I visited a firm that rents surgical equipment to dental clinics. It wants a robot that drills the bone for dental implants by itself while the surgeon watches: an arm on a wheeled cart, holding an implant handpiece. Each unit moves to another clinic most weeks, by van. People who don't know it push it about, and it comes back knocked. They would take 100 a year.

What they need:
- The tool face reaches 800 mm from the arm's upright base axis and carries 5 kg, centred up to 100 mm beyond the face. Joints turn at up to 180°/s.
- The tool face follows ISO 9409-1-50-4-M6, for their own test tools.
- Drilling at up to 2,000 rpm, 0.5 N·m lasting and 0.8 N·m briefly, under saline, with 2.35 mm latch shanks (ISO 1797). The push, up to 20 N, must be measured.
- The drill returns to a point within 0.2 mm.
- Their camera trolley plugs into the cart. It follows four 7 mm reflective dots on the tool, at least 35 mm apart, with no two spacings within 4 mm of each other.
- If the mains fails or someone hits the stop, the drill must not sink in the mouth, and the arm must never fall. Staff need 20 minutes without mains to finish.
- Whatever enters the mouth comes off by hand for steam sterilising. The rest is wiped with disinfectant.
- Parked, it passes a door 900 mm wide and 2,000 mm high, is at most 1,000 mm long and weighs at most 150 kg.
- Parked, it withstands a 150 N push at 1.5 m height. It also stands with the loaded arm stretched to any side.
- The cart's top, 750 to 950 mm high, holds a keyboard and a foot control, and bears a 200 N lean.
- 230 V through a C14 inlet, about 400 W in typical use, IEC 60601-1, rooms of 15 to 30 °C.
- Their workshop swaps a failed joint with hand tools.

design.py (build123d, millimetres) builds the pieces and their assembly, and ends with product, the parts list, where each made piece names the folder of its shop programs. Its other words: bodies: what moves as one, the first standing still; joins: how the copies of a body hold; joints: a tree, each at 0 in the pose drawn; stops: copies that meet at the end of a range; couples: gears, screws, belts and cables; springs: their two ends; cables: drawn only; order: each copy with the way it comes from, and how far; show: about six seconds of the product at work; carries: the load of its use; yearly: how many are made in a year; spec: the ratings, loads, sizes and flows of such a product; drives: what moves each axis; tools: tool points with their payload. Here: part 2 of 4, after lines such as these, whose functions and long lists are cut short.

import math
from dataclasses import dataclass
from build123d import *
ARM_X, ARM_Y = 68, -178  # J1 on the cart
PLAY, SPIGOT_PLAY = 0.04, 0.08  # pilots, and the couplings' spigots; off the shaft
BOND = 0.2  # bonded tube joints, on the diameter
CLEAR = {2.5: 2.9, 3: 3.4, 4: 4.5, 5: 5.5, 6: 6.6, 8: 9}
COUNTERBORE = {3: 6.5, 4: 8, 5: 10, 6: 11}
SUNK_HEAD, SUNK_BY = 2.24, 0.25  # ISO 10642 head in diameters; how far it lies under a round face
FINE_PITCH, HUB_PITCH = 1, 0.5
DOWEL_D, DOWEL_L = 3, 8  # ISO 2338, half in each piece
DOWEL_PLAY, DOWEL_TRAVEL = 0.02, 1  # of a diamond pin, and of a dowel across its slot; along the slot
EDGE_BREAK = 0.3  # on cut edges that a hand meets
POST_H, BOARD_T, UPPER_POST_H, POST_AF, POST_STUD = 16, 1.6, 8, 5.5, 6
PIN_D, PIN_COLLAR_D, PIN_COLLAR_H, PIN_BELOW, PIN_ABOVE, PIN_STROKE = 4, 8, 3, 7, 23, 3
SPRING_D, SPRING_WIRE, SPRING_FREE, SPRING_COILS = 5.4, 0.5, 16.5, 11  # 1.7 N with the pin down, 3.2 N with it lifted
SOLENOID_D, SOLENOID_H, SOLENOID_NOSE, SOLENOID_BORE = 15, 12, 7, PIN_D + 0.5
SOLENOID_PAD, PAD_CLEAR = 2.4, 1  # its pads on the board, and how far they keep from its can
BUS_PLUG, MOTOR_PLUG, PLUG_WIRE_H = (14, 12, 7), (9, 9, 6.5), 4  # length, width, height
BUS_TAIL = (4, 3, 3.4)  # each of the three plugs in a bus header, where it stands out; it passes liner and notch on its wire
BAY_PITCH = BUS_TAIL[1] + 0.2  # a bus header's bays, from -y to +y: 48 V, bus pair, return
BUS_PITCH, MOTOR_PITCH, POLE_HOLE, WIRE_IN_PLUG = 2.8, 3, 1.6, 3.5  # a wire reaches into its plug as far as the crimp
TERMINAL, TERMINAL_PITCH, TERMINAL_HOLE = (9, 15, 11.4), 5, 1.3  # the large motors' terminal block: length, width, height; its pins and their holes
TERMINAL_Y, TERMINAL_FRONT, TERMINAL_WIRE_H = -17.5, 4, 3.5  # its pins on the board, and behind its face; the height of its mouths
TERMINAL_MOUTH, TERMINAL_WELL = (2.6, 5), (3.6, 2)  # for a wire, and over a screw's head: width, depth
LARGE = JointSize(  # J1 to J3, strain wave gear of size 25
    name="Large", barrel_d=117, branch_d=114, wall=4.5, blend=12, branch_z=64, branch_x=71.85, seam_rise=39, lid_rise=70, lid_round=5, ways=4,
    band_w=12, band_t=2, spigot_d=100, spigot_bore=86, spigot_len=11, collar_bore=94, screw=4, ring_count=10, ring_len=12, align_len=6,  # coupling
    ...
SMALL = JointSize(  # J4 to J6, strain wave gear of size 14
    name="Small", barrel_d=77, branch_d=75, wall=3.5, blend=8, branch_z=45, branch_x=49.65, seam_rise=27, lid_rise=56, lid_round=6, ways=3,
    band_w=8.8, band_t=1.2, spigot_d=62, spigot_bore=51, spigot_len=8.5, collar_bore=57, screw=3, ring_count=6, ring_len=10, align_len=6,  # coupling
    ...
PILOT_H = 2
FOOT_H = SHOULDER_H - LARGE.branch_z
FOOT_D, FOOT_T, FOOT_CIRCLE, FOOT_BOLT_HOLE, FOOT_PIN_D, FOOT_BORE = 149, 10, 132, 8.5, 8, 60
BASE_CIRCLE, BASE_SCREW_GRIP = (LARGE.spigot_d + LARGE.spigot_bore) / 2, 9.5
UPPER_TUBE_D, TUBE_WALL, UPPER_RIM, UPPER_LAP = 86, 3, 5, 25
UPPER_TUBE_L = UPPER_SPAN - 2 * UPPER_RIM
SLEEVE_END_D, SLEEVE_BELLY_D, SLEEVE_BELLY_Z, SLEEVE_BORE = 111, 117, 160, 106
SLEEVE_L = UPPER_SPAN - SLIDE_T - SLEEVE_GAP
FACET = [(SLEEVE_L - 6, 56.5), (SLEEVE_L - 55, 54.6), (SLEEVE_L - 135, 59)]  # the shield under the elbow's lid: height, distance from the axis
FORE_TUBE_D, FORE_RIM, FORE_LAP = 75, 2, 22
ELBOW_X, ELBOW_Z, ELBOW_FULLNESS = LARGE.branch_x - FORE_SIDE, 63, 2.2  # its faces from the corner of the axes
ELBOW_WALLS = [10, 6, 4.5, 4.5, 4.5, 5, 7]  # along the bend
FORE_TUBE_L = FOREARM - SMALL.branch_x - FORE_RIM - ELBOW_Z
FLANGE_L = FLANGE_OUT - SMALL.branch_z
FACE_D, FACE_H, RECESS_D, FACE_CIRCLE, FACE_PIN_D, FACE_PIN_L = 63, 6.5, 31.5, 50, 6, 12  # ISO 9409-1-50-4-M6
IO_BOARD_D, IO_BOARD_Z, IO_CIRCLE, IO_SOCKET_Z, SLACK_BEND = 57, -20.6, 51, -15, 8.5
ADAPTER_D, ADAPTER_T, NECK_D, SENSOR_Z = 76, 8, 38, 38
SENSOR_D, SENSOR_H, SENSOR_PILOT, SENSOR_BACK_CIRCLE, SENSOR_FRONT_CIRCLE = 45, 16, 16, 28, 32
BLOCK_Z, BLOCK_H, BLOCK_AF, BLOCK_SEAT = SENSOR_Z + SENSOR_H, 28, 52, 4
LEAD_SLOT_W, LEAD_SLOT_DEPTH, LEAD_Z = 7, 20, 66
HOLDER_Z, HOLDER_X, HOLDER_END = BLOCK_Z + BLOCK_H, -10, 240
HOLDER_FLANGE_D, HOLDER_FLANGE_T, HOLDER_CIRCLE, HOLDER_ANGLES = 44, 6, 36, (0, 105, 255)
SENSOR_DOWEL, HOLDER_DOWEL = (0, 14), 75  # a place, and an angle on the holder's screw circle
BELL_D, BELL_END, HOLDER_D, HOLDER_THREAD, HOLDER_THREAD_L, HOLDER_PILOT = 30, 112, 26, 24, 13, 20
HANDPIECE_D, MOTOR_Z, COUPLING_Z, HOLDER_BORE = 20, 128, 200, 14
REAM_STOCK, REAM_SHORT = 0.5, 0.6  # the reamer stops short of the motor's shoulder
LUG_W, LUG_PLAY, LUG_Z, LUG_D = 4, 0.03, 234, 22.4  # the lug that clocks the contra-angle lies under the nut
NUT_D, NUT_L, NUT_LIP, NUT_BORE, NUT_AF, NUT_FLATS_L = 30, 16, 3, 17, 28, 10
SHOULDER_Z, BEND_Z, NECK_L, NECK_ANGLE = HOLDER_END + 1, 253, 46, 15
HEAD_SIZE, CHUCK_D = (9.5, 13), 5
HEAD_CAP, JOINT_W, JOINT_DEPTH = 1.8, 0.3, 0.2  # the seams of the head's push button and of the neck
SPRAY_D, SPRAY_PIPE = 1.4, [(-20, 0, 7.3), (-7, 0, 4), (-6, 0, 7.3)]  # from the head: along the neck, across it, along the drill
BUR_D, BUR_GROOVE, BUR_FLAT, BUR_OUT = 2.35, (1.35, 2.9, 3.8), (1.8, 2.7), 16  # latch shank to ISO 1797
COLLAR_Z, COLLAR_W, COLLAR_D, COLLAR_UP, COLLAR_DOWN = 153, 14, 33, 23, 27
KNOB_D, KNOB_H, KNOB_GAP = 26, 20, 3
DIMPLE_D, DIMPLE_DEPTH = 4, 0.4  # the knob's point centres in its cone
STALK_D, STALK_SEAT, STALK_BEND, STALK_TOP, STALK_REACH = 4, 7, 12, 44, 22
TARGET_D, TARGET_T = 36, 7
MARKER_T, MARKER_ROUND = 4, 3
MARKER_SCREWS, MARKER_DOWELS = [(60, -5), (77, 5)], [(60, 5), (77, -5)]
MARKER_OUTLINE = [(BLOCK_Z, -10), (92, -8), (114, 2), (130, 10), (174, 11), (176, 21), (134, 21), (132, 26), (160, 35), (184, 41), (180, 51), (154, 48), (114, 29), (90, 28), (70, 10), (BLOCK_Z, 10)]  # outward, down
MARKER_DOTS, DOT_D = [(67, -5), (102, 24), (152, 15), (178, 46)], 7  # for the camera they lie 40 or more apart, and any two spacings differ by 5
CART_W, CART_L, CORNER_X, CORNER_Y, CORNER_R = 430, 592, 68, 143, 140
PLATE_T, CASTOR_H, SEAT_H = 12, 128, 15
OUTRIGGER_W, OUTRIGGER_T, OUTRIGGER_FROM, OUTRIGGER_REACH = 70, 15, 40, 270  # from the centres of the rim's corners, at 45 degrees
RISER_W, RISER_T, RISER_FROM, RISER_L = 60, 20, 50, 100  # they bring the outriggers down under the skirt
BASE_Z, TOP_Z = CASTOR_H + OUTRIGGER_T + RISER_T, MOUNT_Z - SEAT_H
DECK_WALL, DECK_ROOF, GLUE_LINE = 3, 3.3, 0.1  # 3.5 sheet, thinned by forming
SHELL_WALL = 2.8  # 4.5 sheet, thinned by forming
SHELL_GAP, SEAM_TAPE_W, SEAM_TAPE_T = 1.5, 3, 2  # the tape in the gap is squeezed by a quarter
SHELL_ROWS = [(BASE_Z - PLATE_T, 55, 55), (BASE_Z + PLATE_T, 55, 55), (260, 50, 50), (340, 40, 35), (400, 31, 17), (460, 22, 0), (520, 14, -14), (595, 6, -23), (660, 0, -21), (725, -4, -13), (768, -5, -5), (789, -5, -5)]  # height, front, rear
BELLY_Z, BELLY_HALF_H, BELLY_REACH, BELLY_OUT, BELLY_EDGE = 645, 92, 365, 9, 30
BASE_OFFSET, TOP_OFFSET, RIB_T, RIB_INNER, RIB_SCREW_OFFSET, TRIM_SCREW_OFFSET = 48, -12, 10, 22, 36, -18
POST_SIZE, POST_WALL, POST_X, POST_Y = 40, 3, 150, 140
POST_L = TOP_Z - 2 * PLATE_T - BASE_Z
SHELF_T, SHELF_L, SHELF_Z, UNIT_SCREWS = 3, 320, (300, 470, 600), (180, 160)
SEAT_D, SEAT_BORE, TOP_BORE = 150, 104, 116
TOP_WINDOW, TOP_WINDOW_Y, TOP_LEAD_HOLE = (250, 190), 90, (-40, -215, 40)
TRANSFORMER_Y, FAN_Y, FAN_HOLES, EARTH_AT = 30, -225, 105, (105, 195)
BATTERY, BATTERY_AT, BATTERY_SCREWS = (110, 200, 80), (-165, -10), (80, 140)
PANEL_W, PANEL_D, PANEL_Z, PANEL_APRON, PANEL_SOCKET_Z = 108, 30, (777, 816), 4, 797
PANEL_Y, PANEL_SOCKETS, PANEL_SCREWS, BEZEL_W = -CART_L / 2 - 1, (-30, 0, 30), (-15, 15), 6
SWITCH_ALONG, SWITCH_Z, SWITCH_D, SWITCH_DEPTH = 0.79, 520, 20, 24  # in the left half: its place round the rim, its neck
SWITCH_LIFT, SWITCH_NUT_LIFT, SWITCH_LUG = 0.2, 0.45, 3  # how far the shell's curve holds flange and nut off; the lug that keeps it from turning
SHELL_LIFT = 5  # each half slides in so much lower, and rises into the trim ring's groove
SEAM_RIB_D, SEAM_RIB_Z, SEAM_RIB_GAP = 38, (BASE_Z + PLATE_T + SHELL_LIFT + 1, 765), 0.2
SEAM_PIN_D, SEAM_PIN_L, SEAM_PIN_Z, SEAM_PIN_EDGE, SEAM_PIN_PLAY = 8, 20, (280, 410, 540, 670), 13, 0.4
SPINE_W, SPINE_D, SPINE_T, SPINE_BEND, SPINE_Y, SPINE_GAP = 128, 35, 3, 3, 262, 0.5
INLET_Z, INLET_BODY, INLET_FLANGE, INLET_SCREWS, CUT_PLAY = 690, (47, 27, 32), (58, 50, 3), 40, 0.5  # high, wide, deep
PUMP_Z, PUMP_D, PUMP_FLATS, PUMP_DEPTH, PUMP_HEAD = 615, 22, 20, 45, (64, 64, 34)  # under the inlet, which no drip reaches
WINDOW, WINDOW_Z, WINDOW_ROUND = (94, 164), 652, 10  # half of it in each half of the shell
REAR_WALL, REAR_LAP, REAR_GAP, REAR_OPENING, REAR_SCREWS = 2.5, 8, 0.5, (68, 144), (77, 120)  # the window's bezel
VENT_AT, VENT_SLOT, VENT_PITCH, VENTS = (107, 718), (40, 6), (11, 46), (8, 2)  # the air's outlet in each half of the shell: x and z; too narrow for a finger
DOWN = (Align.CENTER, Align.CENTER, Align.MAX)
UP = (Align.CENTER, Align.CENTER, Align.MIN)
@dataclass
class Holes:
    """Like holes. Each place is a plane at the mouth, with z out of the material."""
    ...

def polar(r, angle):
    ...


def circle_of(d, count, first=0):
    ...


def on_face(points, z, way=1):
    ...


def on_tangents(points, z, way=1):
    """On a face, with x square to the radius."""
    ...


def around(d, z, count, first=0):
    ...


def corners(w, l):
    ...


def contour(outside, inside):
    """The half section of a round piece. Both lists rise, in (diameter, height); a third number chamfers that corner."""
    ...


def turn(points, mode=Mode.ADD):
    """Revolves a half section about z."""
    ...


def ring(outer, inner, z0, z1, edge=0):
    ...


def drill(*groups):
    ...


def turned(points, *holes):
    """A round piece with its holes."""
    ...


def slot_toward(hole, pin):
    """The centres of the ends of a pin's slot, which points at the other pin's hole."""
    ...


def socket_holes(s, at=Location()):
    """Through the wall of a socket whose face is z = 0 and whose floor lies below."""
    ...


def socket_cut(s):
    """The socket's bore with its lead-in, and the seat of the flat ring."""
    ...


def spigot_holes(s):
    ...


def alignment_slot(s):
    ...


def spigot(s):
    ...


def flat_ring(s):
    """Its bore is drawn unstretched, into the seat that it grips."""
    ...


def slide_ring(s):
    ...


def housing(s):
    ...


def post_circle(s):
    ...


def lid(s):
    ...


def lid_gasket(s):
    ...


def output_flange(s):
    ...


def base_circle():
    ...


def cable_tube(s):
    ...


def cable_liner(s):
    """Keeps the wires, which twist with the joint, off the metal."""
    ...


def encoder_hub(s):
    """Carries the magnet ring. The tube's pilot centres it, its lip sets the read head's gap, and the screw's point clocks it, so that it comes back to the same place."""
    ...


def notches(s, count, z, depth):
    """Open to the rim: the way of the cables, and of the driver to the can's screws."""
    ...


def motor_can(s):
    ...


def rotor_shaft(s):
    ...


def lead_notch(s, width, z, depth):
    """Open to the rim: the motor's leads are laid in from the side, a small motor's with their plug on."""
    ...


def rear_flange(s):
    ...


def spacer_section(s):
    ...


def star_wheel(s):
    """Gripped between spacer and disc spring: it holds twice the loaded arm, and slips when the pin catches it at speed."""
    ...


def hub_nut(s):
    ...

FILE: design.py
def pin_section(stock=0):
    """The collar's lower edge stays square, so that the star's arms can't lift it."""
    d = PIN_D - 0.05 + stock
    return contour([(d, -PIN_BELOW, 0.4), (d, 0), (PIN_COLLAR_D, 0), (PIN_COLLAR_D, PIN_COLLAR_H, 0.3), (d, PIN_COLLAR_H), (d, PIN_ABOVE, 0.4)], [(0, -PIN_BELOW), (0, PIN_ABOVE)])


def make_brake_pin():
    return turned(pin_section())


def make_brake_spring():
    return turned(ring(SPRING_D, SPRING_D - 2 * SPRING_WIRE, 0, POST_H - PIN_COLLAR_H))


def make_solenoid():
    """Stands on the board; its nose reaches through it, and the brake pin is its armature."""
    floor, top = PIN_ABOVE + PIN_STROKE - POST_H - BOARD_T, SOLENOID_H
    with BuildPart() as piece:
        turn(contour([(SOLENOID_NOSE, -BOARD_T), (SOLENOID_NOSE, 0), (SOLENOID_D, 0), (SOLENOID_D, top, 0.6)], [(SOLENOID_BORE, -BOARD_T, 0.3), (SOLENOID_BORE, floor), (0, floor), (0, top)]))
        with PolarLocations(SOLENOID_D / 2 - 0.5, 2):  # solder tabs, on arms of the bobbin
            Box(0.5 + PAD_CLEAR + 0.8 * SOLENOID_PAD, 2, 0.4, align=(Align.MIN, Align.CENTER, Align.MIN))
    return piece.part


def make_motor_connector():
    """Header and latched plug of a small motor; the wires leave at the origin, toward +x."""
    length, width, height = MOTOR_PLUG
    with BuildPart() as piece:
        Box(length, width, height - 1, align=(Align.MAX, Align.CENTER, Align.MIN))
        with Locations((-2, 0, height - 1)):
            Box(length / 2, 3, 1, align=(Align.MAX, Align.CENTER, Align.MIN))
        with Locations((0, 0, 0)):  # the plug sits higher off the board than the header, and is keyed by one cut corner
            Box(4, width, 0.8, align=(Align.MAX, Align.CENTER, Align.MIN), mode=Mode.SUBTRACT)
        with Locations((0, width / 2, height - 1)):
            Box(8, 2, 2, mode=Mode.SUBTRACT)
    return piece.part


def make_motor_terminal():
    """Screw terminal block of a large motor, whose current no plug of a size for this place bears; the wires leave at the origin, toward +x."""
    with BuildPart() as piece:
        Box(*TERMINAL, align=(Align.MAX, Align.CENTER, Align.MIN))
        chamfer(piece.edges().filter_by(Axis.Y).group_by(Axis.Z)[-1], 1.5)
        with BuildSketch(Plane.YZ):
            with Locations((0, TERMINAL_WIRE_H)):
                with GridLocations(TERMINAL_PITCH, 0, 3, 1):
                    Rectangle(TERMINAL_MOUTH[0], TERMINAL_MOUTH[0])
        extrude(amount=-TERMINAL_MOUTH[1], mode=Mode.SUBTRACT)
        with Locations((-TERMINAL_FRONT, 0, TERMINAL[2])):
            with GridLocations(0, TERMINAL_PITCH, 1, 3):
                Hole(TERMINAL_WELL[0] / 2, TERMINAL_WELL[1])
    return piece.part


def make_bus_connector():
    """One header with three slim plugs, each latched and keyed to its own bay: 48 V, bus pair, return. The wires leave at the origin, toward +x."""
    (length, width, height), (tail, tail_w, tail_h) = BUS_PLUG, BUS_TAIL
    with BuildPart() as piece:
        with Locations((-tail, 0, 0)):
            Box(length - tail, width, height - 1, align=(Align.MAX, Align.CENTER, Align.MIN))
        with GridLocations(0, BAY_PITCH, 1, 3):
            with Locations((0, 0, PLUG_WIRE_H)):
                Box(tail, tail_w, tail_h, align=(Align.MAX, Align.CENTER, Align.CENTER))
            with Locations((-tail, 0, height - 1)):  # latches
                Box(length / 3, tail_w / 2, 1, align=(Align.MAX, Align.CENTER, Align.MIN))
    return piece.part


def bus_poles(x):
    return [(x - BUS_PLUG[0] + 5, (k - 1.5) * BUS_PITCH) for k in range(4)]


def motor_poles(s):
    return [(k * s.motor_pitch, s.motor_pole_y) for k in (-1, 0, 1)]


def board_holes(s):
    """Centre and diameter: standoffs, connector pins, cables, solenoid."""
    pins = [(p, POLE_HOLE) for p in bus_poles(s.in_plug_x) + bus_poles(s.out_plug_x)] + [(p, s.motor_hole) for p in motor_poles(s)]
    return [*((p, 3.2) for p in post_circle(s)), *pins, ((0, 0), s.board_bore), ((0, s.pin_r), SOLENOID_NOSE + 0.3)]


def drive_board(s):
    with BuildPart() as piece:
        with BuildSketch():
            Circle(s.board_d / 2)
            for at, d in board_holes(s):
                with Locations(at):
                    Circle(d / 2, mode=Mode.SUBTRACT)
        extrude(amount=BOARD_T)
        notches(s, 1, BOARD_T, BOARD_T)
        lead_notch(s, s.sleeve_d + 0.3, BOARD_T, BOARD_T)
    return piece.part


# ================================================================ the made pieces of both joint sizes
def make_large_housing():
    return housing(LARGE)


def make_small_housing():
    return housing(SMALL)


def make_large_lid():
    return lid(LARGE)


def make_small_lid():
    return lid(SMALL)


def make_large_lid_gasket():
    return lid_gasket(LARGE)


def make_small_lid_gasket():
    return lid_gasket(SMALL)


def make_large_flat_ring():
    return flat_ring(LARGE)


def make_small_flat_ring():
    return flat_ring(SMALL)


def make_large_slide_ring():
    return slide_ring(LARGE)


def make_small_slide_ring():
    return slide_ring(SMALL)


def make_large_output_flange():
    return output_flange(LARGE)


def make_small_output_flange():
    return output_flange(SMALL)


def make_large_cable_tube():
    return cable_tube(LARGE)


def make_small_cable_tube():
    return cable_tube(SMALL)


def make_large_encoder_hub():
    return encoder_hub(LARGE)


def make_small_encoder_hub():
    return encoder_hub(SMALL)


def make_large_cable_liner():
    return cable_liner(LARGE)


def make_small_cable_liner():
    return cable_liner(SMALL)


def make_large_motor_can():
    return motor_can(LARGE)


def make_small_motor_can():
    return motor_can(SMALL)


def make_large_rotor_shaft():
    return rotor_shaft(LARGE)


def make_small_rotor_shaft():
    return rotor_shaft(SMALL)


def make_large_rear_flange():
    return rear_flange(LARGE)


def make_small_rear_flange():
    return rear_flange(SMALL)


def make_large_star_spacer():
    return turned(spacer_section(LARGE))


def make_small_star_spacer():
    return turned(spacer_section(SMALL))


def make_large_star_wheel():
    return star_wheel(LARGE)


def make_small_star_wheel():
    return star_wheel(SMALL)


def make_large_hub_nut():
    return hub_nut(LARGE)


def make_small_hub_nut():
    return hub_nut(SMALL)


def make_large_drive_board():
    return drive_board(LARGE)


def make_small_drive_board():
    return drive_board(SMALL)


# ================================================================ foot and links
def foot_section():
    floor, top = FOOT_H - LARGE.spigot_len, FOOT_H - 0.2
    return contour([(FOOT_D, 0, 0.5), (FOOT_D, FOOT_T, 1), (LARGE.branch_d, FOOT_T), (LARGE.branch_d, top, 0.4)], [(FOOT_BORE, 0, 1), (FOOT_BORE, floor, 1), (LARGE.spigot_d, floor), (LARGE.spigot_d, top, 0.5)])


def foot_bolts():
    return circle_of(FOOT_CIRCLE, 4, 45)


def foot_pins():
    return circle_of(FOOT_CIRCLE, 2, 90)


def foot_slot():
    """The centres of its ends. The first pin places the foot; this slot points at it, so that the second only clocks the foot"""
    return slot_toward(*foot_pins())


def foot_holes():
    floor = FOOT_H - LARGE.spigot_len
    return [
        Holes("bolts", on_face(foot_bolts(), 0, -1), FOOT_BOLT_HOLE, FOOT_T),
        Holes("first pin", on_face(foot_pins()[:1], 0, -1), FOOT_PIN_D, FOOT_T, "ream"),
        Holes("screws to J1", on_face(base_circle(), 0, -1), CLEAR[4], floor, head=(COUNTERBORE[4], floor - BASE_SCREW_GRIP)),
        Holes("alignment screw", around(LARGE.branch_d, FOOT_H - LARGE.band_w / 2, 1), 3, (LARGE.branch_d - LARGE.spigot_d) / 2 + 0.3, "tap"),
    ]


def make_foot():
    with BuildPart() as piece:
        turn(foot_section())
        with BuildSketch():
            SlotCenterPoint(foot_pins()[1], foot_slot()[1], FOOT_PIN_D + DOWEL_PLAY)
        extrude(amount=FOOT_T, mode=Mode.SUBTRACT)
        drill(*foot_holes())
    return piece.part


def tube_screws(d, z, count):
    return around(d, z, count, 180 / count)


def tube_end_section(s, tube_d, rim_d, rim, lap):
    plug = tube_d - 2 * TUBE_WALL - BOND
    bore = min(s.spigot_bore, round(plug) - 10)
    inside = [(s.spigot_bore, -s.spigot_len, 0.5), (s.spigot_bore, 0), (bore, 0, 0.5)] if bore < s.spigot_bore else [(bore, -s.spigot_len, 0.5)]
    return contour([*spigot(s), (rim_d, 0, 0.3), (rim_d, rim, 0.3), (plug, rim), (plug, rim + lap, 1)], [*inside, (bore, rim + lap, 1)])


def upper_end_section():
    return tube_end_section(LARGE, UPPER_TUBE_D, SLEEVE_BORE - 2 * BOND, UPPER_RIM, UPPER_LAP)


def upper_end_holes():
    return [spigot_holes(LARGE), Holes("tube screws", tube_screws(UPPER_TUBE_D - 2 * TUBE_WALL, UPPER_RIM + UPPER_LAP / 2, 4), 4, 5.5, "tap")]


def make_upper_tube_end():
    with BuildPart() as piece:
        turn(upper_end_section())
        alignment_slot(LARGE)
        drill(*upper_end_holes())
    return piece.part


def tube_holes(d, length, lap, size, count):
    return Holes("tube screws", [p for z in (lap / 2, length - lap / 2) for p in tube_screws(d, z, count)], CLEAR[size], TUBE_WALL + 0.3, sink=SUNK_HEAD * size + 2 * SUNK_BY)


def upper_tube_holes():
    return tube_holes(UPPER_TUBE_D, UPPER_TUBE_L, UPPER_LAP, 4, 4)


def make_upper_tube():
    return turned(ring(UPPER_TUBE_D, UPPER_TUBE_D - 2 * TUBE_WALL, 0, UPPER_TUBE_L), upper_tube_holes())


def sleeve_side():
    return Edge.make_three_point_arc((SLEEVE_END_D / 2, 0, 0), (SLEEVE_BELLY_D / 2, 0, SLEEVE_BELLY_Z), (SLEEVE_END_D / 2, 0, SLEEVE_L))


def sleeve_scoop():
    return Edge.make_three_point_arc(*((r, 0, z) for z, r in FACET))


def make_upper_sleeve():
    """The upper arm's bulged cover, with the shield on its +x side."""
    side, scoop = sleeve_side(), sleeve_scoop()
    with BuildPart() as piece:
        revolve(Face(Wire([side, *Wire.make_polygon([side @ 1, (SLEEVE_BORE / 2, 0, SLEEVE_L), (SLEEVE_BORE / 2, 0, 0), side @ 0], close=False).edges()])), axis=Axis.Z)
        extrude(Face(Wire([scoop, *Wire.make_polygon([scoop @ 1, (70, 0, FACET[-1][0]), (70, 0, FACET[0][0]), scoop @ 0], close=False).edges()])), amount=50, both=True, mode=Mode.SUBTRACT)
    return piece.part


def elbow_socket():
    return Location(Plane((-ELBOW_X, 0, 0), x_dir=(0, 0, 1), z_dir=(-1, 0, 0)))


def elbow_bend(walls):
    """Circles fanned through a quarter turn, from the elbow's diameter to the forearm's; each is smaller by its wall."""
    x0, z1, big, small, sections = LARGE.band_w - ELBOW_X, ELBOW_Z - 2, LARGE.branch_d / 2, FORE_TUBE_D / 2, []
    for k, wall in enumerate(walls):
        c, s = polar(1, 90 * k / (len(walls) - 1))
        full = (abs(c) ** ELBOW_FULLNESS + s**ELBOW_FULLNESS) ** (-1 / ELBOW_FULLNESS)
        inner, outer = (Vector(x0 + (x - x0) * s * f, 0, z1 + (z - z1) * c * f) for x, z, f in ((-small, big, 1), (small, -big, full)))
        plane = Plane((inner + outer) / 2, x_dir=inner - outer, z_dir=Vector(0, 1, 0).cross(inner - outer))
        sections.append(Wire.make_circle((inner - outer).length / 2 - wall, plane))
    return Solid.make_loft(sections)


def elbow_holes():
    return [*socket_holes(LARGE, elbow_socket()), Holes("tube screws", tube_screws(FORE_TUBE_D - 2 * TUBE_WALL, ELBOW_Z + FORE_LAP / 2, 4), 3, 4.5, "tap")]


def elbow_room(reach):
    with BuildPart(mode=Mode.PRIVATE) as room:
        add(elbow_bend(ELBOW_WALLS))
        with BuildSketch(Plane.XY.offset(ELBOW_Z - 2)):
            Circle(FORE_TUBE_D / 2 - ELBOW_WALLS[-1] - 0.5)
        extrude(amount=FORE_LAP + 2 + reach)
        with BuildSketch(Plane(elbow_socket()).offset(-LARGE.band_w)):
            Circle(LARGE.branch_d / 2 - ELBOW_WALLS[0])
        extrude(amount=LARGE.band_w + reach)
    return room.part


def make_elbow():
    plug = FORE_TUBE_D - 2 * TUBE_WALL - BOND
    with BuildPart() as piece:
        add(elbow_bend([0] * len(ELBOW_WALLS)))
        with BuildSketch(Plane(elbow_socket())):
            Circle(LARGE.groove_d / 2)
        extrude(amount=-LARGE.band_w)
        turn(contour([(FORE_TUBE_D - 1, ELBOW_Z - 2), (FORE_TUBE_D - 1, ELBOW_Z), (plug, ELBOW_Z), (plug, ELBOW_Z + FORE_LAP, 1)], [(0, ELBOW_Z - 2), (0, ELBOW_Z + FORE_LAP)]))
        add(elbow_room(1), mode=Mode.SUBTRACT)
        add(elbow_socket() * socket_cut(LARGE).solids().sort_by(SortBy.VOLUME)[-1], mode=Mode.SUBTRACT)
        drill(*elbow_holes())
    return piece.part


def fore_tube_holes():
    return tube_holes(FORE_TUBE_D, FORE_TUBE_L, FORE_LAP, 3, 4)


def make_forearm_tube():
    outside, inside = ([(d, z, EDGE_BREAK) for z in (0, FORE_TUBE_L)] for d in (FORE_TUBE_D, FORE_TUBE_D - 2 * TUBE_WALL))
    return turned(contour(outside, inside), fore_tube_holes())


def fore_end_section():
    return tube_end_section(SMALL, FORE_TUBE_D, FORE_TUBE_D, FORE_RIM, FORE_LAP)


def fore_end_holes():
    return [spigot_holes(SMALL), Holes("tube screws", tube_screws(FORE_TUBE_D - 2 * TUBE_WALL, FORE_RIM + FORE_LAP / 2, 4), 3, 9.3, "tap")]


def make_forearm_tube_end():
    with BuildPart() as piece:
        turn(fore_end_section())
        alignment_slot(SMALL)
        drill(*fore_end_holes())
    return piece.part


# ================================================================ tool flange and tool
def flange_section():
    s, face, step = SMALL, -FLANGE_L, FACE_H - FLANGE_L
    outside = [(FACE_D, face, 0.5), (FACE_D, step), (s.branch_d, step, 1.5), (s.branch_d, -s.band_w), (s.groove_d, -s.band_w), (s.groove_d, 0)]
    room = [(0, IO_BOARD_Z - 3), (IO_CIRCLE - 6, IO_BOARD_Z - 3), (IO_CIRCLE - 6, IO_BOARD_Z), (IO_BOARD_D + 1, IO_BOARD_Z), (IO_BOARD_D + 1, -s.socket_depth), (s.spigot_d, -s.socket_depth), (s.spigot_d, 0, 0.5)]
    return contour(outside, [(RECESS_D, face, 0.5), (RECESS_D, step), (0, step), *room])


def face_circle():
    return circle_of(FACE_CIRCLE, 4, 45)


def io_circle():
    return circle_of(IO_CIRCLE, 3)


def flange_holes():
    return [
        Holes("tool screws", on_face(face_circle(), -FLANGE_L, -1), 6, 10, "tap", blind=True),
        Holes("tool pin", on_face([(FACE_CIRCLE / 2, 0)], -FLANGE_L, -1), FACE_PIN_D, 6.5, "ream", blind=True),
        Holes("board screws", on_face(io_circle(), IO_BOARD_Z), 2.5, 5.5, "tap", blind=True),
        Holes("tool socket", around(SMALL.branch_d, IO_SOCKET_Z, 1, 270), 8, (SMALL.branch_d - IO_BOARD_D) / 2, "tap", head=(11, 1), pitch=FINE_PITCH),
        *socket_holes(SMALL),
    ]


def make_tool_flange():
    return turned(flange_section(), *flange_holes())


def make_tool_board():
    pins = Holes("connector pins", on_face(bus_poles(SMALL.in_plug_x), BOARD_T), POLE_HOLE, BOARD_T)
    return turned(ring(IO_BOARD_D, 0, 0, BOARD_T), Holes("screws", on_face(io_circle(), BOARD_T), 2.7, BOARD_T), pins)


def socket_mouth(d, keys):
    """The bore for the plug, with keys at these angles."""
    with BuildSketch(Plane.XY.offset(6), mode=Mode.PRIVATE) as mouth:
        Circle(d / 2 - 1.2)
        with Locations(*(Rot(0, 0, a) * Pos(d / 2 - 1.2, 0) for a in keys)):
            Rectangle(1.6, 1.2, mode=Mode.SUBTRACT)
    extrude(mouth.sketch, amount=-5, mode=Mode.SUBTRACT)


def make_tool_socket():
    """Screws in from outside, up to its hexagon."""
    with BuildPart() as piece:
        with BuildSketch():
            RegularPolygon(4.6, 6, major_radius=False)
        extrude(amount=2.5)
        turn(ring(8, 0, -7.5, 6, 0.5))
        socket_mouth(8, [0])
    return piece.part


def dowel_holes(places):
    return Holes("dowel", places, DOWEL_D, DOWEL_L / 2, "ream", blind=True)


def adapter_section():
    outside = [(RECESS_D - PLAY, -4, 0.5), (RECESS_D - PLAY, 0), (ADAPTER_D, 0, 0.5), (ADAPTER_D, ADAPTER_T, 1.5), (NECK_D, ADAPTER_T), (NECK_D, SENSOR_Z, 0.5), (SENSOR_PILOT - PLAY, SENSOR_Z), (SENSOR_PILOT - PLAY, SENSOR_Z + PILOT_H, 0.4)]
    return contour(outside, [(10, -4), (10, SENSOR_Z + PILOT_H)])


def sensor_back():
    return circle_of(SENSOR_BACK_CIRCLE, 3)


def sensor_front():
    return circle_of(SENSOR_FRONT_CIRCLE, 3, 60)


def adapter_holes():
    return [
        Holes("flange screws", on_face(face_circle(), ADAPTER_T), CLEAR[6], ADAPTER_T, head=(COUNTERBORE[6], 4)),
        Holes("sensor screws", on_face(sensor_back(), SENSOR_Z), 4, 9, "tap", blind=True),
        Holes("pin", on_face([(FACE_CIRCLE / 2, 0)], ADAPTER_T), FACE_PIN_D, ADAPTER_T, "ream"),
        dowel_holes(on_face([SENSOR_DOWEL], SENSOR_Z)),
    ]


def make_sensor_adapter():
    return turned(adapter_section(), *adapter_holes())


def sensor_threads():
    return Holes("block screws", on_face(sensor_front(), SENSOR_H), 4, 8, "tap", blind=True)

def make_force_sensor():
    recess = PILOT_H + 0.5
    with BuildPart() as piece:
        outside = [(SENSOR_D, 0, 0.6), (SENSOR_D, 11), (SENSOR_D - 2, 11), (SENSOR_D - 2, 12), (SENSOR_D, 12), (SENSOR_D, SENSOR_H, 0.6)]
        turn(contour(outside, [(SENSOR_PILOT, 0, 0.3), (SENSOR_PILOT, recess), (9, recess), (9, SENSOR_H)]))
        with BuildSketch(Plane.XY.offset(SENSOR_H)):
            Circle((SENSOR_PILOT - PLAY) / 2)
            Circle(4.5, mode=Mode.SUBTRACT)
        extrude(amount=PILOT_H)
        with BuildSketch(Plane((1 - SENSOR_D / 2, 0, 6), z_dir=(-1, 0, 0))):  # cable sleeve
            Circle(3.5)
        extrude(amount=12)
        drill(Holes("adapter screws", on_face(sensor_back(), SENSOR_H), CLEAR[4], SENSOR_H, head=(COUNTERBORE[4], 7)), sensor_threads())
        drill(dowel_holes(on_face([SENSOR_DOWEL], 0, -1) + on_face([SENSOR_DOWEL], SENSOR_H)))
    return piece.part


def holder_circle():
    return [polar(HOLDER_CIRCLE / 2, a) for a in HOLDER_ANGLES]


def holder_dowel():
    return [polar(HOLDER_CIRCLE / 2, HOLDER_DOWEL)]


def block_holes():
    side = lambda points: [Plane((-down, -BLOCK_AF / 2, z - BLOCK_Z), x_dir=(1, 0, 0), z_dir=(0, -1, 0)) for z, down in points]
    front = lambda points: on_face([(x + HOLDER_X, y) for x, y in points], BLOCK_H)
    return [
        Holes("sensor screws", on_face(sensor_front(), BLOCK_H), CLEAR[4], BLOCK_H, head=(COUNTERBORE[4], BLOCK_H - BLOCK_SEAT)),
        Holes("holder screws", front(holder_circle()), 3, 7, "tap", blind=True),
        dowel_holes(front(holder_dowel())),
        dowel_holes(on_face([SENSOR_DOWEL], 0, -1)),
        Holes("marker screws", side(MARKER_SCREWS), 3, 5.8, "tap", blind=True),
        dowel_holes(side(MARKER_DOWELS)),
    ]


def tool_dowels():
    """The places of the diamond pins behind the sensor, before it, and under the holder."""
    holder = [Plane(Pos(HOLDER_X, 0, 0) * plane.location) for plane in on_tangents(holder_dowel(), HOLDER_Z)]
    return on_tangents([SENSOR_DOWEL], SENSOR_Z) + on_tangents([SENSOR_DOWEL], BLOCK_Z, -1) + holder


def block_dowels():
    """The places of the marker plate's two."""
    return block_holes()[-1].places


def block_outline():
    with BuildSketch(mode=Mode.PRIVATE) as outline:
        RegularPolygon(BLOCK_AF / 2, 8, major_radius=False, rotation=22.5)
    return outline.sketch


def make_tool_block():
    with BuildPart() as piece:
        extrude(block_outline(), amount=BLOCK_H)
        Cylinder(SENSOR_PILOT / 2, PILOT_H + 0.5, align=UP, mode=Mode.SUBTRACT)
        with Locations((HOLDER_X, 0, BLOCK_H)):
            Cylinder(HOLDER_PILOT / 2, PILOT_H + 0.5, align=DOWN, mode=Mode.SUBTRACT)
        with BuildSketch(Plane.XY.offset(BLOCK_H)):  # the handpiece's lead turns down here
            with Locations((HOLDER_X - 15, 0)):
                SlotCenterToCenter(30, LEAD_SLOT_W)
        extrude(amount=-LEAD_SLOT_DEPTH, mode=Mode.SUBTRACT)
        drill(*block_holes())
    return piece.part


def holder_section():
    z, relief = HOLDER_Z, HOLDER_END - HOLDER_THREAD_L
    outside = [(HOLDER_PILOT - PLAY, z - PILOT_H, 0.4), (HOLDER_PILOT - PLAY, z), (HOLDER_FLANGE_D, z, 0.4), (HOLDER_FLANGE_D, z + HOLDER_FLANGE_T, 1), (BELL_D, z + HOLDER_FLANGE_T), (BELL_D, BELL_END - 8), (HOLDER_D - PLAY, BELL_END)]
    outside += [(HOLDER_D - PLAY, relief, 0.4), (HOLDER_THREAD - 1.4, relief), (HOLDER_THREAD - 1.4, relief + 2), (HOLDER_THREAD, relief + 2), (HOLDER_THREAD, HOLDER_END, 0.7)]
    seat = [(HANDPIECE_D - REAM_STOCK, MOTOR_Z), (HANDPIECE_D - REAM_STOCK, MOTOR_Z + REAM_SHORT), (HANDPIECE_D, MOTOR_Z + REAM_SHORT)]
    return contour(outside, [(HOLDER_BORE, z - PILOT_H, 0.8), (HOLDER_BORE, MOTOR_Z), *seat, (HANDPIECE_D, HOLDER_END, 0.3)])


def holder_holes():
    return [
        Holes("block screws", on_face(holder_circle(), HOLDER_Z, -1), CLEAR[3], HOLDER_FLANGE_T),
        Holes("dowel", on_face(holder_dowel(), HOLDER_Z, -1), DOWEL_D, HOLDER_FLANGE_T, "ream"),
        Holes("dimple for the knob", around(HOLDER_D - PLAY, COLLAR_Z + COLLAR_W / 2, 1, 180), DIMPLE_D, DIMPLE_DEPTH, blind=True),
    ]


def make_holder():
    with BuildPart() as piece:
        turn(holder_section())
        with BuildSketch(Plane.YZ):  # slot for the contra-angle's lug
            with Locations((0, HOLDER_END)):
                SlotCenterToCenter(2 * (HOLDER_END - LUG_Z), LUG_W, rotation=90)
        extrude(amount=HOLDER_D, mode=Mode.SUBTRACT)
        drill(*holder_holes())
    return piece.part


def holder_nut_section():
    """Draws the contra-angle onto its motor, and the motor onto the holder's shoulder."""
    top = SHOULDER_Z + NUT_LIP
    inside = [(HOLDER_THREAD, top - NUT_L), (HOLDER_THREAD, SHOULDER_Z - 2.5), (HOLDER_THREAD + 0.4, SHOULDER_Z - 2.5), (HOLDER_THREAD + 0.4, SHOULDER_Z), (NUT_BORE, SHOULDER_Z), (NUT_BORE, top, 0.3)]
    return contour([(NUT_D, top - NUT_L, 1), (NUT_D, top, 3)], inside)


def nut_flats():
    with BuildSketch(mode=Mode.PRIVATE) as outline:
        RegularPolygon(NUT_AF / 2, 8, major_radius=False, rotation=22.5)
    return outline.sketch


def make_holder_nut():
    with BuildPart() as piece:
        turn(holder_nut_section())
        with BuildSketch(Plane.XY.offset(SHOULDER_Z + NUT_LIP)):  # flats for the fingers
            Circle(NUT_D)
            add(nut_flats(), mode=Mode.SUBTRACT)
        extrude(amount=-NUT_FLATS_L, mode=Mode.SUBTRACT)
    return piece.part


def make_micromotor():  # its nose is the coupling of ISO 3964
    d = HANDPIECE_D - PLAY
    return turned(contour([(10, MOTOR_Z - 14, 1), (10, MOTOR_Z), (d, MOTOR_Z, 1), (d, COUPLING_Z), (9.86, COUPLING_Z), (9.86, COUPLING_Z + 31.8, 0.5)], [(0, MOTOR_Z - 14), (0, COUPLING_Z + 31.8)]))


def head_place():
    """The head of the contra-angle; z points along the drill."""
    along, up = polar(1, NECK_ANGLE)
    return Location(Plane((NECK_L * up, 0, BEND_Z + NECK_L * along), x_dir=(up, 0, along), z_dir=(-along, 0, up)))


def spray_pipe():
    """Under the neck: it takes the saline hose, and aims at the drill's tip."""
    with BuildPart(mode=Mode.PRIVATE) as pipe:
        with BuildLine() as path:
            FilletPolyline(*SPRAY_PIPE, radius=SPRAY_D)
        with BuildSketch(Plane(path.line @ 0, z_dir=path.line % 0)):
            Circle(SPRAY_D / 2)
        sweep(path=path.line)
    return pipe.part


def make_contra_angle():
    d, (head_d, head_h) = HANDPIECE_D - PLAY, HEAD_SIZE
    along, up = polar(1, NECK_ANGLE)
    rows = [(0, SHOULDER_Z, 0, 16.6), (0, BEND_Z - 6, 0, 15.8), (0.4, BEND_Z, NECK_ANGLE / 2, 14.8)]
    rows += [(f * NECK_L * up, BEND_Z + f * NECK_L * along, NECK_ANGLE, size) for f, size in ((0.2, 13.4), (0.45, 11.4), (0.7, 9.6), (1, 8))]
    with BuildPart() as piece:
        turn(contour([(d, COUPLING_Z), (d, SHOULDER_Z, 0.3)], [(9.9, COUPLING_Z), (9.9, COUPLING_Z + 33), (0, COUPLING_Z + 33), (0, SHOULDER_Z)]))
        for x, z, lean, size in rows:
            with BuildSketch(Plane(Pos(x, 0, z) * Rot(0, lean, 0))):
                Circle(size / 2)
        loft()
        x, z, lean, size = rows[-2]
        add(Pos(x, 0, z) * Rot(0, lean, 0) * turned(ring(size + 1, size - 2 * JOINT_DEPTH, 0, JOINT_W)), mode=Mode.SUBTRACT)
        with BuildSketch(Plane.XY.offset(LUG_Z)):  # the locating lug
            Circle(LUG_D / 2)
            Circle(d / 2 - 1, mode=Mode.SUBTRACT)
            Rectangle(LUG_D, LUG_W - LUG_PLAY, align=(Align.MIN, Align.CENTER), mode=Mode.INTERSECT)
        extrude(amount=SHOULDER_Z - LUG_Z)
        add(head_place() * spray_pipe())
        add(head_place() * turned(ring(head_d, 0, -head_h / 2, head_h / 2, 1.5)))
        add(head_place() * turned(ring(head_d + 0.1, head_d - 2 * JOINT_DEPTH, HEAD_CAP - head_h / 2, HEAD_CAP + JOINT_W - head_h / 2)), mode=Mode.SUBTRACT)
        add(head_place() * turned(ring(CHUCK_D + 0.1, 0, 1 - head_h / 2, head_h)), mode=Mode.SUBTRACT)
    return piece.part


def make_chuck():
    half = HEAD_SIZE[1] / 2
    bore, (groove, low, high) = BUR_D + 0.02, BUR_GROOVE
    latch = [(bore, low + 0.05 - half), (groove + 0.3, low + 0.05 - half), (groove + 0.3, high - 0.4 - half), (bore, high - 0.05 - half)]
    with BuildPart() as piece:
        turn(contour([(CHUCK_D, 1.05 - half), (CHUCK_D, half + 0.5)], [(0, 1.05 - half), (0, 2 - half), (bore, 2 - half), *latch, (bore, half + 0.5)]))
        with Locations((BUR_FLAT[0] - BUR_D / 2 + 0.03, 0, 2 - half)):
            Box(1, BUR_D, BUR_FLAT[1] - 0.1, align=(Align.MIN, Align.CENTER, Align.MIN))
    return piece.part


def make_bur():
    half = HEAD_SIZE[1] / 2
    tip, (groove, low, high) = half + BUR_OUT, BUR_GROOVE
    with BuildPart() as piece:
        turn([(0, 2 - half), (BUR_D / 2, 2 - half), (BUR_D / 2, half + 2), (1, half + 3), (1, tip - 0.6), (0, tip)])
        turn(ring(CHUCK_D, groove, low - half, high - half), Mode.SUBTRACT)
        with Locations((BUR_FLAT[0] - BUR_D / 2, 0, 2 - half)):  # the flat that the chuck drives
            Box(BUR_D, BUR_D, BUR_FLAT[1], align=(Align.MIN, Align.CENTER, Align.MIN), mode=Mode.SUBTRACT)
        with BuildSketch(Plane.XY.offset(half + 4)):  # flutes
            with PolarLocations(1, 2):
                Circle(0.6)
        extrude(amount=BUR_OUT, mode=Mode.SUBTRACT)
    return piece.part


def collar_holes():
    up, down = (Plane((x, 0, COLLAR_W / 2), x_dir=(0, 0, 1), z_dir=(x, 0, 0)) for x in (COLLAR_UP, -COLLAR_DOWN))
    return [Holes("stalk", [up], STALK_D + 0.1, STALK_SEAT, blind=True), Holes("knob", [down], 6, COLLAR_DOWN - HOLDER_D / 2 + 0.5, "tap")]


def collar_outline():
    with BuildSketch(mode=Mode.PRIVATE) as outline:
        Circle(COLLAR_D / 2)
        with Locations(((COLLAR_UP - COLLAR_DOWN) / 2, 0)):
            RectangleRounded(COLLAR_UP + COLLAR_DOWN, COLLAR_W + 2, 2)
        fillet([v for v in outline.vertices() if abs(math.hypot(v.X, v.Y) - COLLAR_D / 2) < 0.01 and abs(v.Y) > 1], 5.5)
    return outline.sketch


def make_marker_collar():
    with BuildPart() as piece:
        extrude(collar_outline(), amount=COLLAR_W)
        Hole(HOLDER_D / 2)
        drill(*collar_holes())
    return piece.part


KNOB_STUD = COLLAR_DOWN + KNOB_GAP - HOLDER_D / 2 - 0.5  # the thread stops short of the holder
KNOB_POINT = COLLAR_DOWN + KNOB_GAP - (HOLDER_D - PLAY) / 2 + DIMPLE_DEPTH + 0.3 * DIMPLE_D  # where the dimple's cone ends


def knob_section():
    dog, tip = [(d, KNOB_POINT - 0.3 * d) for d in (DIMPLE_D - 0.2, 1)]
    outside = [(KNOB_D, -KNOB_H, 2), (KNOB_D, 0, 1), (4.6, 0), (4.6, 2), (6, 2), (6, KNOB_STUD, 0.8), (dog[0], KNOB_STUD), dog, tip]
    return contour(outside, [(0, -KNOB_H), (0, tip[1])])


def make_clamp_knob():
    return turned(knob_section())


def make_marker_stalk():
    rise = STALK_TOP - COLLAR_UP + STALK_SEAT
    with BuildPart() as piece:
        with BuildLine() as path:
            FilletPolyline((0, 0, 0), (rise, 0, 0), (rise, 0, -STALK_REACH), radius=STALK_BEND)
        with BuildSketch(Plane.YZ):
            Circle(STALK_D / 2)
        sweep(path=path.line)
    return piece.part


def target_section():
    return contour([(TARGET_D, -TARGET_T / 2, 0.8), (TARGET_D, TARGET_T / 2, 0.8)], [(0, -TARGET_T / 2), (0, TARGET_T / 2)])


def target_holes():
    return Holes("stalk", around(TARGET_D, 0, 1), STALK_D + 0.1, STALK_SEAT, blind=True)


def make_marker_disc():
    return turned(target_section(), target_holes())


def marker_holes():
    return [Holes("block screws", on_face(MARKER_SCREWS, MARKER_T), CLEAR[3], MARKER_T, sink=SUNK_HEAD * 3), Holes("dowel", on_face(MARKER_DOWELS[:1], MARKER_T), DOWEL_D, MARKER_T, "ream")]


def marker_slot():
    """The centres of its ends. The first dowel places the plate; this slot points at it, so that the second only clocks the plate"""
    return slot_toward(*MARKER_DOWELS)


def marker_outline():
    with BuildSketch(mode=Mode.PRIVATE) as outline:
        Polygon(*MARKER_OUTLINE, align=None)
        fillet([v for v in outline.vertices() if not 131 < v.X < 135], MARKER_ROUND)
        fillet([v for v in outline.vertices() if (round(v.X), round(v.Y)) in MARKER_OUTLINE[6:8]], MARKER_ROUND / 2)
    return outline.sketch


def make_marker_plate():
    with BuildPart() as piece:
        extrude(marker_outline(), amount=MARKER_T, dir=(0, 0, 1))
        with BuildSketch():
            SlotCenterPoint(MARKER_DOWELS[1], marker_slot()[1], DOWEL_D + DOWEL_PLAY)
        extrude(amount=MARKER_T, mode=Mode.SUBTRACT)
        drill(*marker_holes())
    return piece.part


def make_reflector():
    return turned(ring(DOT_D, 0, 0, 0.5))


# ================================================================ cart: outline, frame
def rim_arcs():
    """The rim's ten tangent arcs, from the middle of the front and on toward +x: centre, radius, first and last angle."""
    def flank(half, along, across):
        return ((half - along) ** 2 + across**2 - CORNER_R**2) / (2 * (half - along - CORNER_R))

    side, end = flank(CART_W / 2, CORNER_X, CORNER_Y), flank(CART_L / 2, CORNER_Y, CORNER_X)
    a, b = math.degrees(math.asin(CORNER_Y / (side - CORNER_R))), 90 - math.degrees(math.asin(CORNER_X / (end - CORNER_R)))
    right = [((0, end - CART_L / 2), end, -90, -b), ((CORNER_X, -CORNER_Y), CORNER_R, -b, -a), ((CART_W / 2 - side, 0), side, -a, a), ((CORNER_X, CORNER_Y), CORNER_R, a, b), ((0, CART_L / 2 - end), end, b, 90)]
    return right + [((-x, -y), r, first + 180, last + 180) for (x, y), r, first, last in right]


HALF_RIM = sum(r * math.radians(last - first) for _, r, first, last in rim_arcs()[:5])


def rim_point(along, offset):
    """along: 0 in the middle of the front, 1 of the back, 2 in front again."""
    run = along * HALF_RIM
    for (x, y), r, first, last in rim_arcs():
        if run <= r * math.radians(last - first) + 1e-6:
            dx, dy = polar(r + offset, first + math.degrees(run / r))
            return x + dx, y + dy
        run -= r * math.radians(last - first)


def rim(offset, z=0):
    arcs = rim_arcs()
    whole = [(*arcs[0][:2], arcs[9][2] - 360, arcs[0][3]), *arcs[1:4], (*arcs[4][:3], arcs[5][3]), *arcs[6:9]]
    with BuildSketch(Plane.XY.offset(z), mode=Mode.PRIVATE) as outline:
        with BuildLine():
            for centre, r, first, last in whole:
                CenterArc(centre, r + offset, first, last - first)
        make_face()
    return outline.sketch


def rib_screws():
    return [rim_point(along, RIB_SCREW_OFFSET) for along in (0.08, 0.36, 0.64, 0.92)]


def trim_screws():
    return [rim_point(along, TRIM_SCREW_OFFSET) for along in (0.1, 0.5, 0.9, 1.1, 1.5, 1.9)]


def fan_screws():
    return [(x, y + FAN_Y) for x, y in corners(FAN_HOLES, FAN_HOLES)]


def battery_screws():
    return [(x + BATTERY_AT[0], y + BATTERY_AT[1]) for x, y in corners(*BATTERY_SCREWS)]


def base_plate_holes():
    ribs = [(x * side, y * side) for side in (1, -1) for x, y in rib_screws()]
    return [
        Holes("shell ribs and earth", on_face([*ribs, EARTH_AT], PLATE_T), 5, PLATE_T, "tap"),
        Holes("fan", on_face(fan_screws(), PLATE_T), 4, PLATE_T, "tap"),
        Holes("battery", on_face(battery_screws(), PLATE_T), CLEAR[4], PLATE_T),
        Holes("transformer", on_face([(0, TRANSFORMER_Y)], PLATE_T), CLEAR[8], PLATE_T),
        Holes("vents of the posts", on_face(corners(2 * POST_X, 2 * POST_Y), 0, -1), CLEAR[8], PLATE_T, sink=CLEAR[8] + 2 * EDGE_BREAK),
    ]


def base_plate_outline():
    with BuildSketch(mode=Mode.PRIVATE) as outline:
        add(rim(BASE_OFFSET))
        with Locations((0, FAN_Y)):  # the air's inlet: the fan blows upward
            Circle(FAN_HOLES / 2 + 2, mode=Mode.SUBTRACT)
    return outline.sketch


def make_base_plate():  # it is also the ballast
    with BuildPart() as piece:
        extrude(base_plate_outline(), amount=PLATE_T)
        chamfer(piece.faces().filter_by(Plane.XY).edges(), EDGE_BREAK)
        drill(*base_plate_holes())
    return piece.part


def outrigger_outline():
    with BuildSketch(mode=Mode.PRIVATE) as outline:
        with Locations((OUTRIGGER_REACH, 0)):
            Rectangle(OUTRIGGER_REACH - OUTRIGGER_FROM, OUTRIGGER_W, align=(Align.MAX, Align.CENTER))
            Circle(OUTRIGGER_W / 2)
    return outline.sketch


def outrigger_holes():
    return Holes("castor", on_face([(OUTRIGGER_REACH, 0)], OUTRIGGER_T), 12, OUTRIGGER_T, "tap")


def make_outrigger():
    """Sets its castor wide, against tipping, and clear of the skirt, where a foot reaches the lock"""
    with BuildPart() as piece:
        extrude(outrigger_outline(), amount=OUTRIGGER_T)
        drill(outrigger_holes())
    return piece.part


def make_riser():
    with BuildPart() as piece:
        with BuildSketch():
            Rectangle(RISER_T, RISER_W)
        extrude(amount=RISER_L)
    return piece.part


def panel_screws():
    return [(x, -CART_L / 2 + PANEL_D - 7) for x in PANEL_SCREWS]


def top_plate_holes():
    return Holes("trim and panel screws", on_face(trim_screws() + panel_screws(), PLATE_T), 4, PLATE_T)


def top_plate_outline():
    with BuildSketch(mode=Mode.PRIVATE) as outline:
        add(rim(TOP_OFFSET))
        with Locations((ARM_X, ARM_Y)):
            Circle(TOP_BORE / 2, mode=Mode.SUBTRACT)
        with Locations(TOP_LEAD_HOLE[:2]):
            Circle(TOP_LEAD_HOLE[2] / 2, mode=Mode.SUBTRACT)
        with Locations((0, TOP_WINDOW_Y)):
            RectangleRounded(*TOP_WINDOW, 30, mode=Mode.SUBTRACT)
    return outline.sketch


def make_top_plate():
    with BuildPart() as piece:
        extrude(top_plate_outline(), amount=PLATE_T)
        drill(top_plate_holes())
    return piece.part


def make_post():
    with BuildPart() as piece:
        with BuildSketch():
            RectangleRounded(POST_SIZE, POST_SIZE, 2 * POST_WALL)
            RectangleRounded(POST_SIZE - 2 * POST_WALL, POST_SIZE - 2 * POST_WALL, POST_WALL, mode=Mode.SUBTRACT)
        extrude(amount=POST_L)
    return piece.part


def make_shelf():
    with BuildPart() as piece:
        with BuildSketch():
            RectangleRounded(2 * POST_X - POST_SIZE - 0.2, SHELF_L, 4)
            RectangleRounded(120, 100, 15, mode=Mode.SUBTRACT)
            with Locations(*corners(*UNIT_SCREWS)):
                Circle(CLEAR[4] / 2, mode=Mode.SUBTRACT)
        extrude(amount=SHELF_T)
    return piece.part


def spine_openings():
    """Both keep their part from turning: the inlet's is oblong, the pump's has two flats."""
    with BuildSketch(mode=Mode.PRIVATE) as openings:
        with Locations((0, PUMP_Z)):
            Circle((PUMP_D + CUT_PLAY) / 2)
            Rectangle(PUMP_FLATS + CUT_PLAY / 2, 2 * PUMP_D, mode=Mode.INTERSECT)
        with Locations((0, INLET_Z)):
            RectangleRounded(INLET_BODY[1] + CUT_PLAY, INLET_BODY[0] + CUT_PLAY, 2)
    return openings.sketch


def inlet_screws():
    return [(k * INLET_SCREWS / 2, INLET_Z) for k in (1, -1)]


def rear_screws():
    return [(x, y + WINDOW_Z) for x, y in corners(*REAR_SCREWS)]


def spine_holes():
    return Holes("inlet and bezel screws", on_face(inlet_screws() + rear_screws(), 0, -1), 3, SPINE_T, "tap")


def make_spine():
    """A channel between base plate and top plate, right behind the rear seam. It backs the shell, and carries mains inlet and pump; y is the height"""
    with BuildPart() as piece:
        with BuildSketch(Plane.XZ.offset(-BASE_Z - PLATE_T)):
            with Locations((0, SPINE_D)):
                RectangleRounded(SPINE_W, 2 * SPINE_D, SPINE_BEND + SPINE_T)
                RectangleRounded(SPINE_W - 2 * SPINE_T, 2 * (SPINE_D - SPINE_T), SPINE_BEND, mode=Mode.SUBTRACT)
                Rectangle(2 * SPINE_W, 2 * SPINE_D, align=(Align.CENTER, Align.MIN), mode=Mode.SUBTRACT)
        extrude(amount=POST_L, dir=(0, 1, 0))
        extrude(spine_openings(), amount=SPINE_T, mode=Mode.SUBTRACT)
        drill(spine_holes())
    return piece.part


def seat_section():
    return ring(SEAT_D, SEAT_BORE, 0, SEAT_H, 0.5)


def seat_holes():
    return [Holes("foot bolts", on_face(foot_bolts(), SEAT_H), 8, SEAT_H, "tap"), Holes("foot pins", on_face(foot_pins(), SEAT_H), FOOT_PIN_D, SEAT_H, "ream")]


def make_arm_seat():
    return turned(seat_section(), *seat_holes())


# ================================================================ cart: covers
def shell_offset(along, z):
    """How far the shell stands outside the rim: a curve through the rows that never overshoots them, and the oval belly in front."""
    z_row = min(max(z, SHELL_ROWS[0][0]), SHELL_ROWS[-1][0])
    rear = 0.5 - 0.5 * math.cos(math.pi * min(max((along - 0.2) / 0.55, 0), 1))
    rows = [(h, front + (back - front) * rear) for h, front, back in SHELL_ROWS]
    rates = [(b[1] - a[1]) / (b[0] - a[0]) for a, b in zip(rows, rows[1:])]
    slopes = [0, *(2 * p * q / (p + q) if p * q > 0 else 0 for p, q in zip(rates, rates[1:])), 0]
    k = max(i for i in range(len(rows) - 1) if rows[i][0] <= z_row)
    h = rows[k + 1][0] - rows[k][0]
    t = (z_row - rows[k][0]) / h
    flare = (1 + 2 * t) * (1 - t) ** 2 * rows[k][1] + t * (1 - t) ** 2 * h * slopes[k] + t * t * (3 - 2 * t) * rows[k + 1][1] + t * t * (t - 1) * h * slopes[k + 1]
    round_end = BELLY_REACH - 1.6 * BELLY_HALF_H
    inside = (1 - math.hypot(max(along * HALF_RIM - round_end, 0) / 1.6, z - BELLY_Z) / BELLY_HALF_H) * BELLY_HALF_H / BELLY_EDGE
    inside = min(max(inside, 0), 1)
    return flare + BELLY_OUT * inside**2 * (3 - 2 * inside)


def shell_curve(z, inset, count=56):
    """The right half's outside at height z, or what lies inset behind it."""
    points = [rim_point(k / count, shell_offset(k / count, z) - inset) for k in range(count + 1)]
    points[0], points[-1] = (SHELL_GAP / 2, points[0][1]), (SHELL_GAP / 2, points[-1][1])
    return Edge.make_spline([(x, y, z) for x, y in points], parameters=list(range(count + 1)))


def shell_heights(count=100):
    return [SHELL_ROWS[0][0] + (SHELL_ROWS[-1][0] - SHELL_ROWS[0][0]) * k / count for k in range(count + 1)]


def shell_half():
    sections = []
    for z in shell_heights():
        outer, inner = shell_curve(z, 0), shell_curve(z, SHELL_WALL)
        sections.append(Wire([outer, Edge.make_line(outer @ 1, inner @ 1), inner, Edge.make_line(inner @ 0, outer @ 0)]))
    return Solid.make_loft(sections)


def switch_place():
    """Square to the left half's outside, with x up."""

    def point(along, z):
        x, y = rim_point(along, shell_offset(along, z))
        return Vector(-x, y, z)

    along, z = SWITCH_ALONG, SWITCH_Z
    up, back = point(along, z + 5) - point(along, z - 5), point(along + 0.005, z) - point(along - 0.005, z)
    return Plane(point(along, z), x_dir=up, z_dir=up.cross(back))


def switch_holes():
    at = switch_place()
    lug = Plane(at.location * Pos(SWITCH_D / 2 + 0.5, 0, 0))
    return [Holes("the switch's lug", [lug], SWITCH_LUG + 0.2, SHELL_WALL + 2), Holes("switch", [at], SWITCH_D + CUT_PLAY, SHELL_WALL + 2)]


def window(grow=0, lift=0):
    """The outline of the window in the back, on the spine's face or lift behind it."""
    with BuildSketch(Plane((0, SPINE_Y + lift, WINDOW_Z), x_dir=(-1, 0, 0), z_dir=(0, 1, 0)), mode=Mode.PRIVATE) as outline:
        RectangleRounded(WINDOW[0] + 2 * grow, WINDOW[1] + 2 * grow, WINDOW_ROUND + grow)
    return outline.sketch


def vents(side):
    """Slots in the back of the right half (1) or the left (-1), beside the spine and under the top plate: the air passes all three shelves before it leaves"""
    with BuildPart(mode=Mode.PRIVATE) as cut:
        with BuildSketch(Plane.XZ):
            with Locations((side * VENT_AT[0], VENT_AT[1])):
                with GridLocations(*VENT_PITCH, *VENTS):
                    SlotOverall(*VENT_SLOT, rotation=90)
        extrude(amount=-CART_L / 2)
    return cut.part


def make_right_shell():
    with BuildPart() as piece:
        add(shell_half())
        extrude(window(), amount=SPINE_D, mode=Mode.SUBTRACT)
        add(vents(1), mode=Mode.SUBTRACT)
    return piece.part


def make_left_shell():
    with BuildPart() as piece:
        add(mirror(shell_half(), Plane.YZ, mode=Mode.PRIVATE))
        extrude(window(), amount=SPINE_D, mode=Mode.SUBTRACT)
        add(vents(-1), mode=Mode.SUBTRACT)
        drill(*switch_holes())
    return piece.part


def seam_edge(along, inset, low, high):
    """Points (y, z) up the front seam (0) or the rear one (1)."""
    count = math.ceil((high - low) / 6)
    return [(rim_point(along, shell_offset(along, z) - inset)[1], z) for z in (low + (high - low) * k / count for k in range(count + 1))]


def seam_tape(along, low, high):
    """On the right half's edge"""
    with BuildPart() as piece:
        with BuildSketch(Plane.YZ.offset(SHELL_GAP / 2)):
            with BuildLine():
                outer, inner = (Spline(seam_edge(along, inset, low, high)) for inset in (0, SEAM_TAPE_W))
                Line(outer @ 0, inner @ 0)
                Line(outer @ 1, inner @ 1)
            make_face()
        extrude(amount=SEAM_TAPE_T, dir=(-1, 0, 0))
    return piece.part


def seam_rib_outline(along, top, back):
    """One edge follows the shell's inside; back gives the y of the straight one, below and above."""
    with BuildSketch(mode=Mode.PRIVATE) as outline:
        with BuildLine():
            edge = Spline(seam_edge(along, SHELL_WALL + SEAM_RIB_GAP, SEAM_RIB_Z[0], top))
            Polyline(edge @ 1, (back[1], top), (back[0], SEAM_RIB_Z[0]), edge @ 0)
        make_face()
    return outline.sketch


def front_rib_back():
    return [rim_point(0, shell_offset(0, z) - SHELL_WALL - SEAM_RIB_D)[1] for z in SEAM_RIB_Z]


def seam_pins():
    (y0, y1), (z0, z1) = front_rib_back(), SEAM_RIB_Z
    return [(y0 + (y1 - y0) * (z - z0) / (z1 - z0) - SEAM_PIN_EDGE, z) for z in SEAM_PIN_Z]


def make_right_front_rib():
    """Stiffens the front seam. Its pins reach across into the left rib, so that neither half sinks past the other"""
    with BuildPart() as piece:
        with BuildSketch():
            add(seam_rib_outline(0, SEAM_RIB_Z[1], front_rib_back()))
            with Locations(*seam_pins()):
                Circle((SEAM_PIN_D + GLUE_LINE) / 2, mode=Mode.SUBTRACT)
        extrude(amount=RIB_T, dir=(0, 0, 1))
    return piece.part


def make_left_front_rib():
    """Its slots leave room for the shell's lift"""
    with BuildPart() as piece:
        with BuildSketch():
            add(seam_rib_outline(0, SEAM_RIB_Z[1], front_rib_back()))
            with Locations(*((y, z + SHELL_LIFT / 2) for y, z in seam_pins())):
                SlotCenterToCenter(SHELL_LIFT + 2, SEAM_PIN_D + SEAM_PIN_PLAY, rotation=90, mode=Mode.SUBTRACT)
        extrude(amount=RIB_T, dir=(0, 0, 1))
    return piece.part


def make_rear_rib():
    """One in each half, from the base plate up to the window: a push on the rear seam goes through it into the spine"""
    with BuildPart() as piece:
        extrude(seam_rib_outline(1, WINDOW_Z - WINDOW[1] / 2 - 2, [SPINE_Y + SPINE_GAP] * 2), amount=RIB_T, dir=(0, 0, 1))
    return piece.part
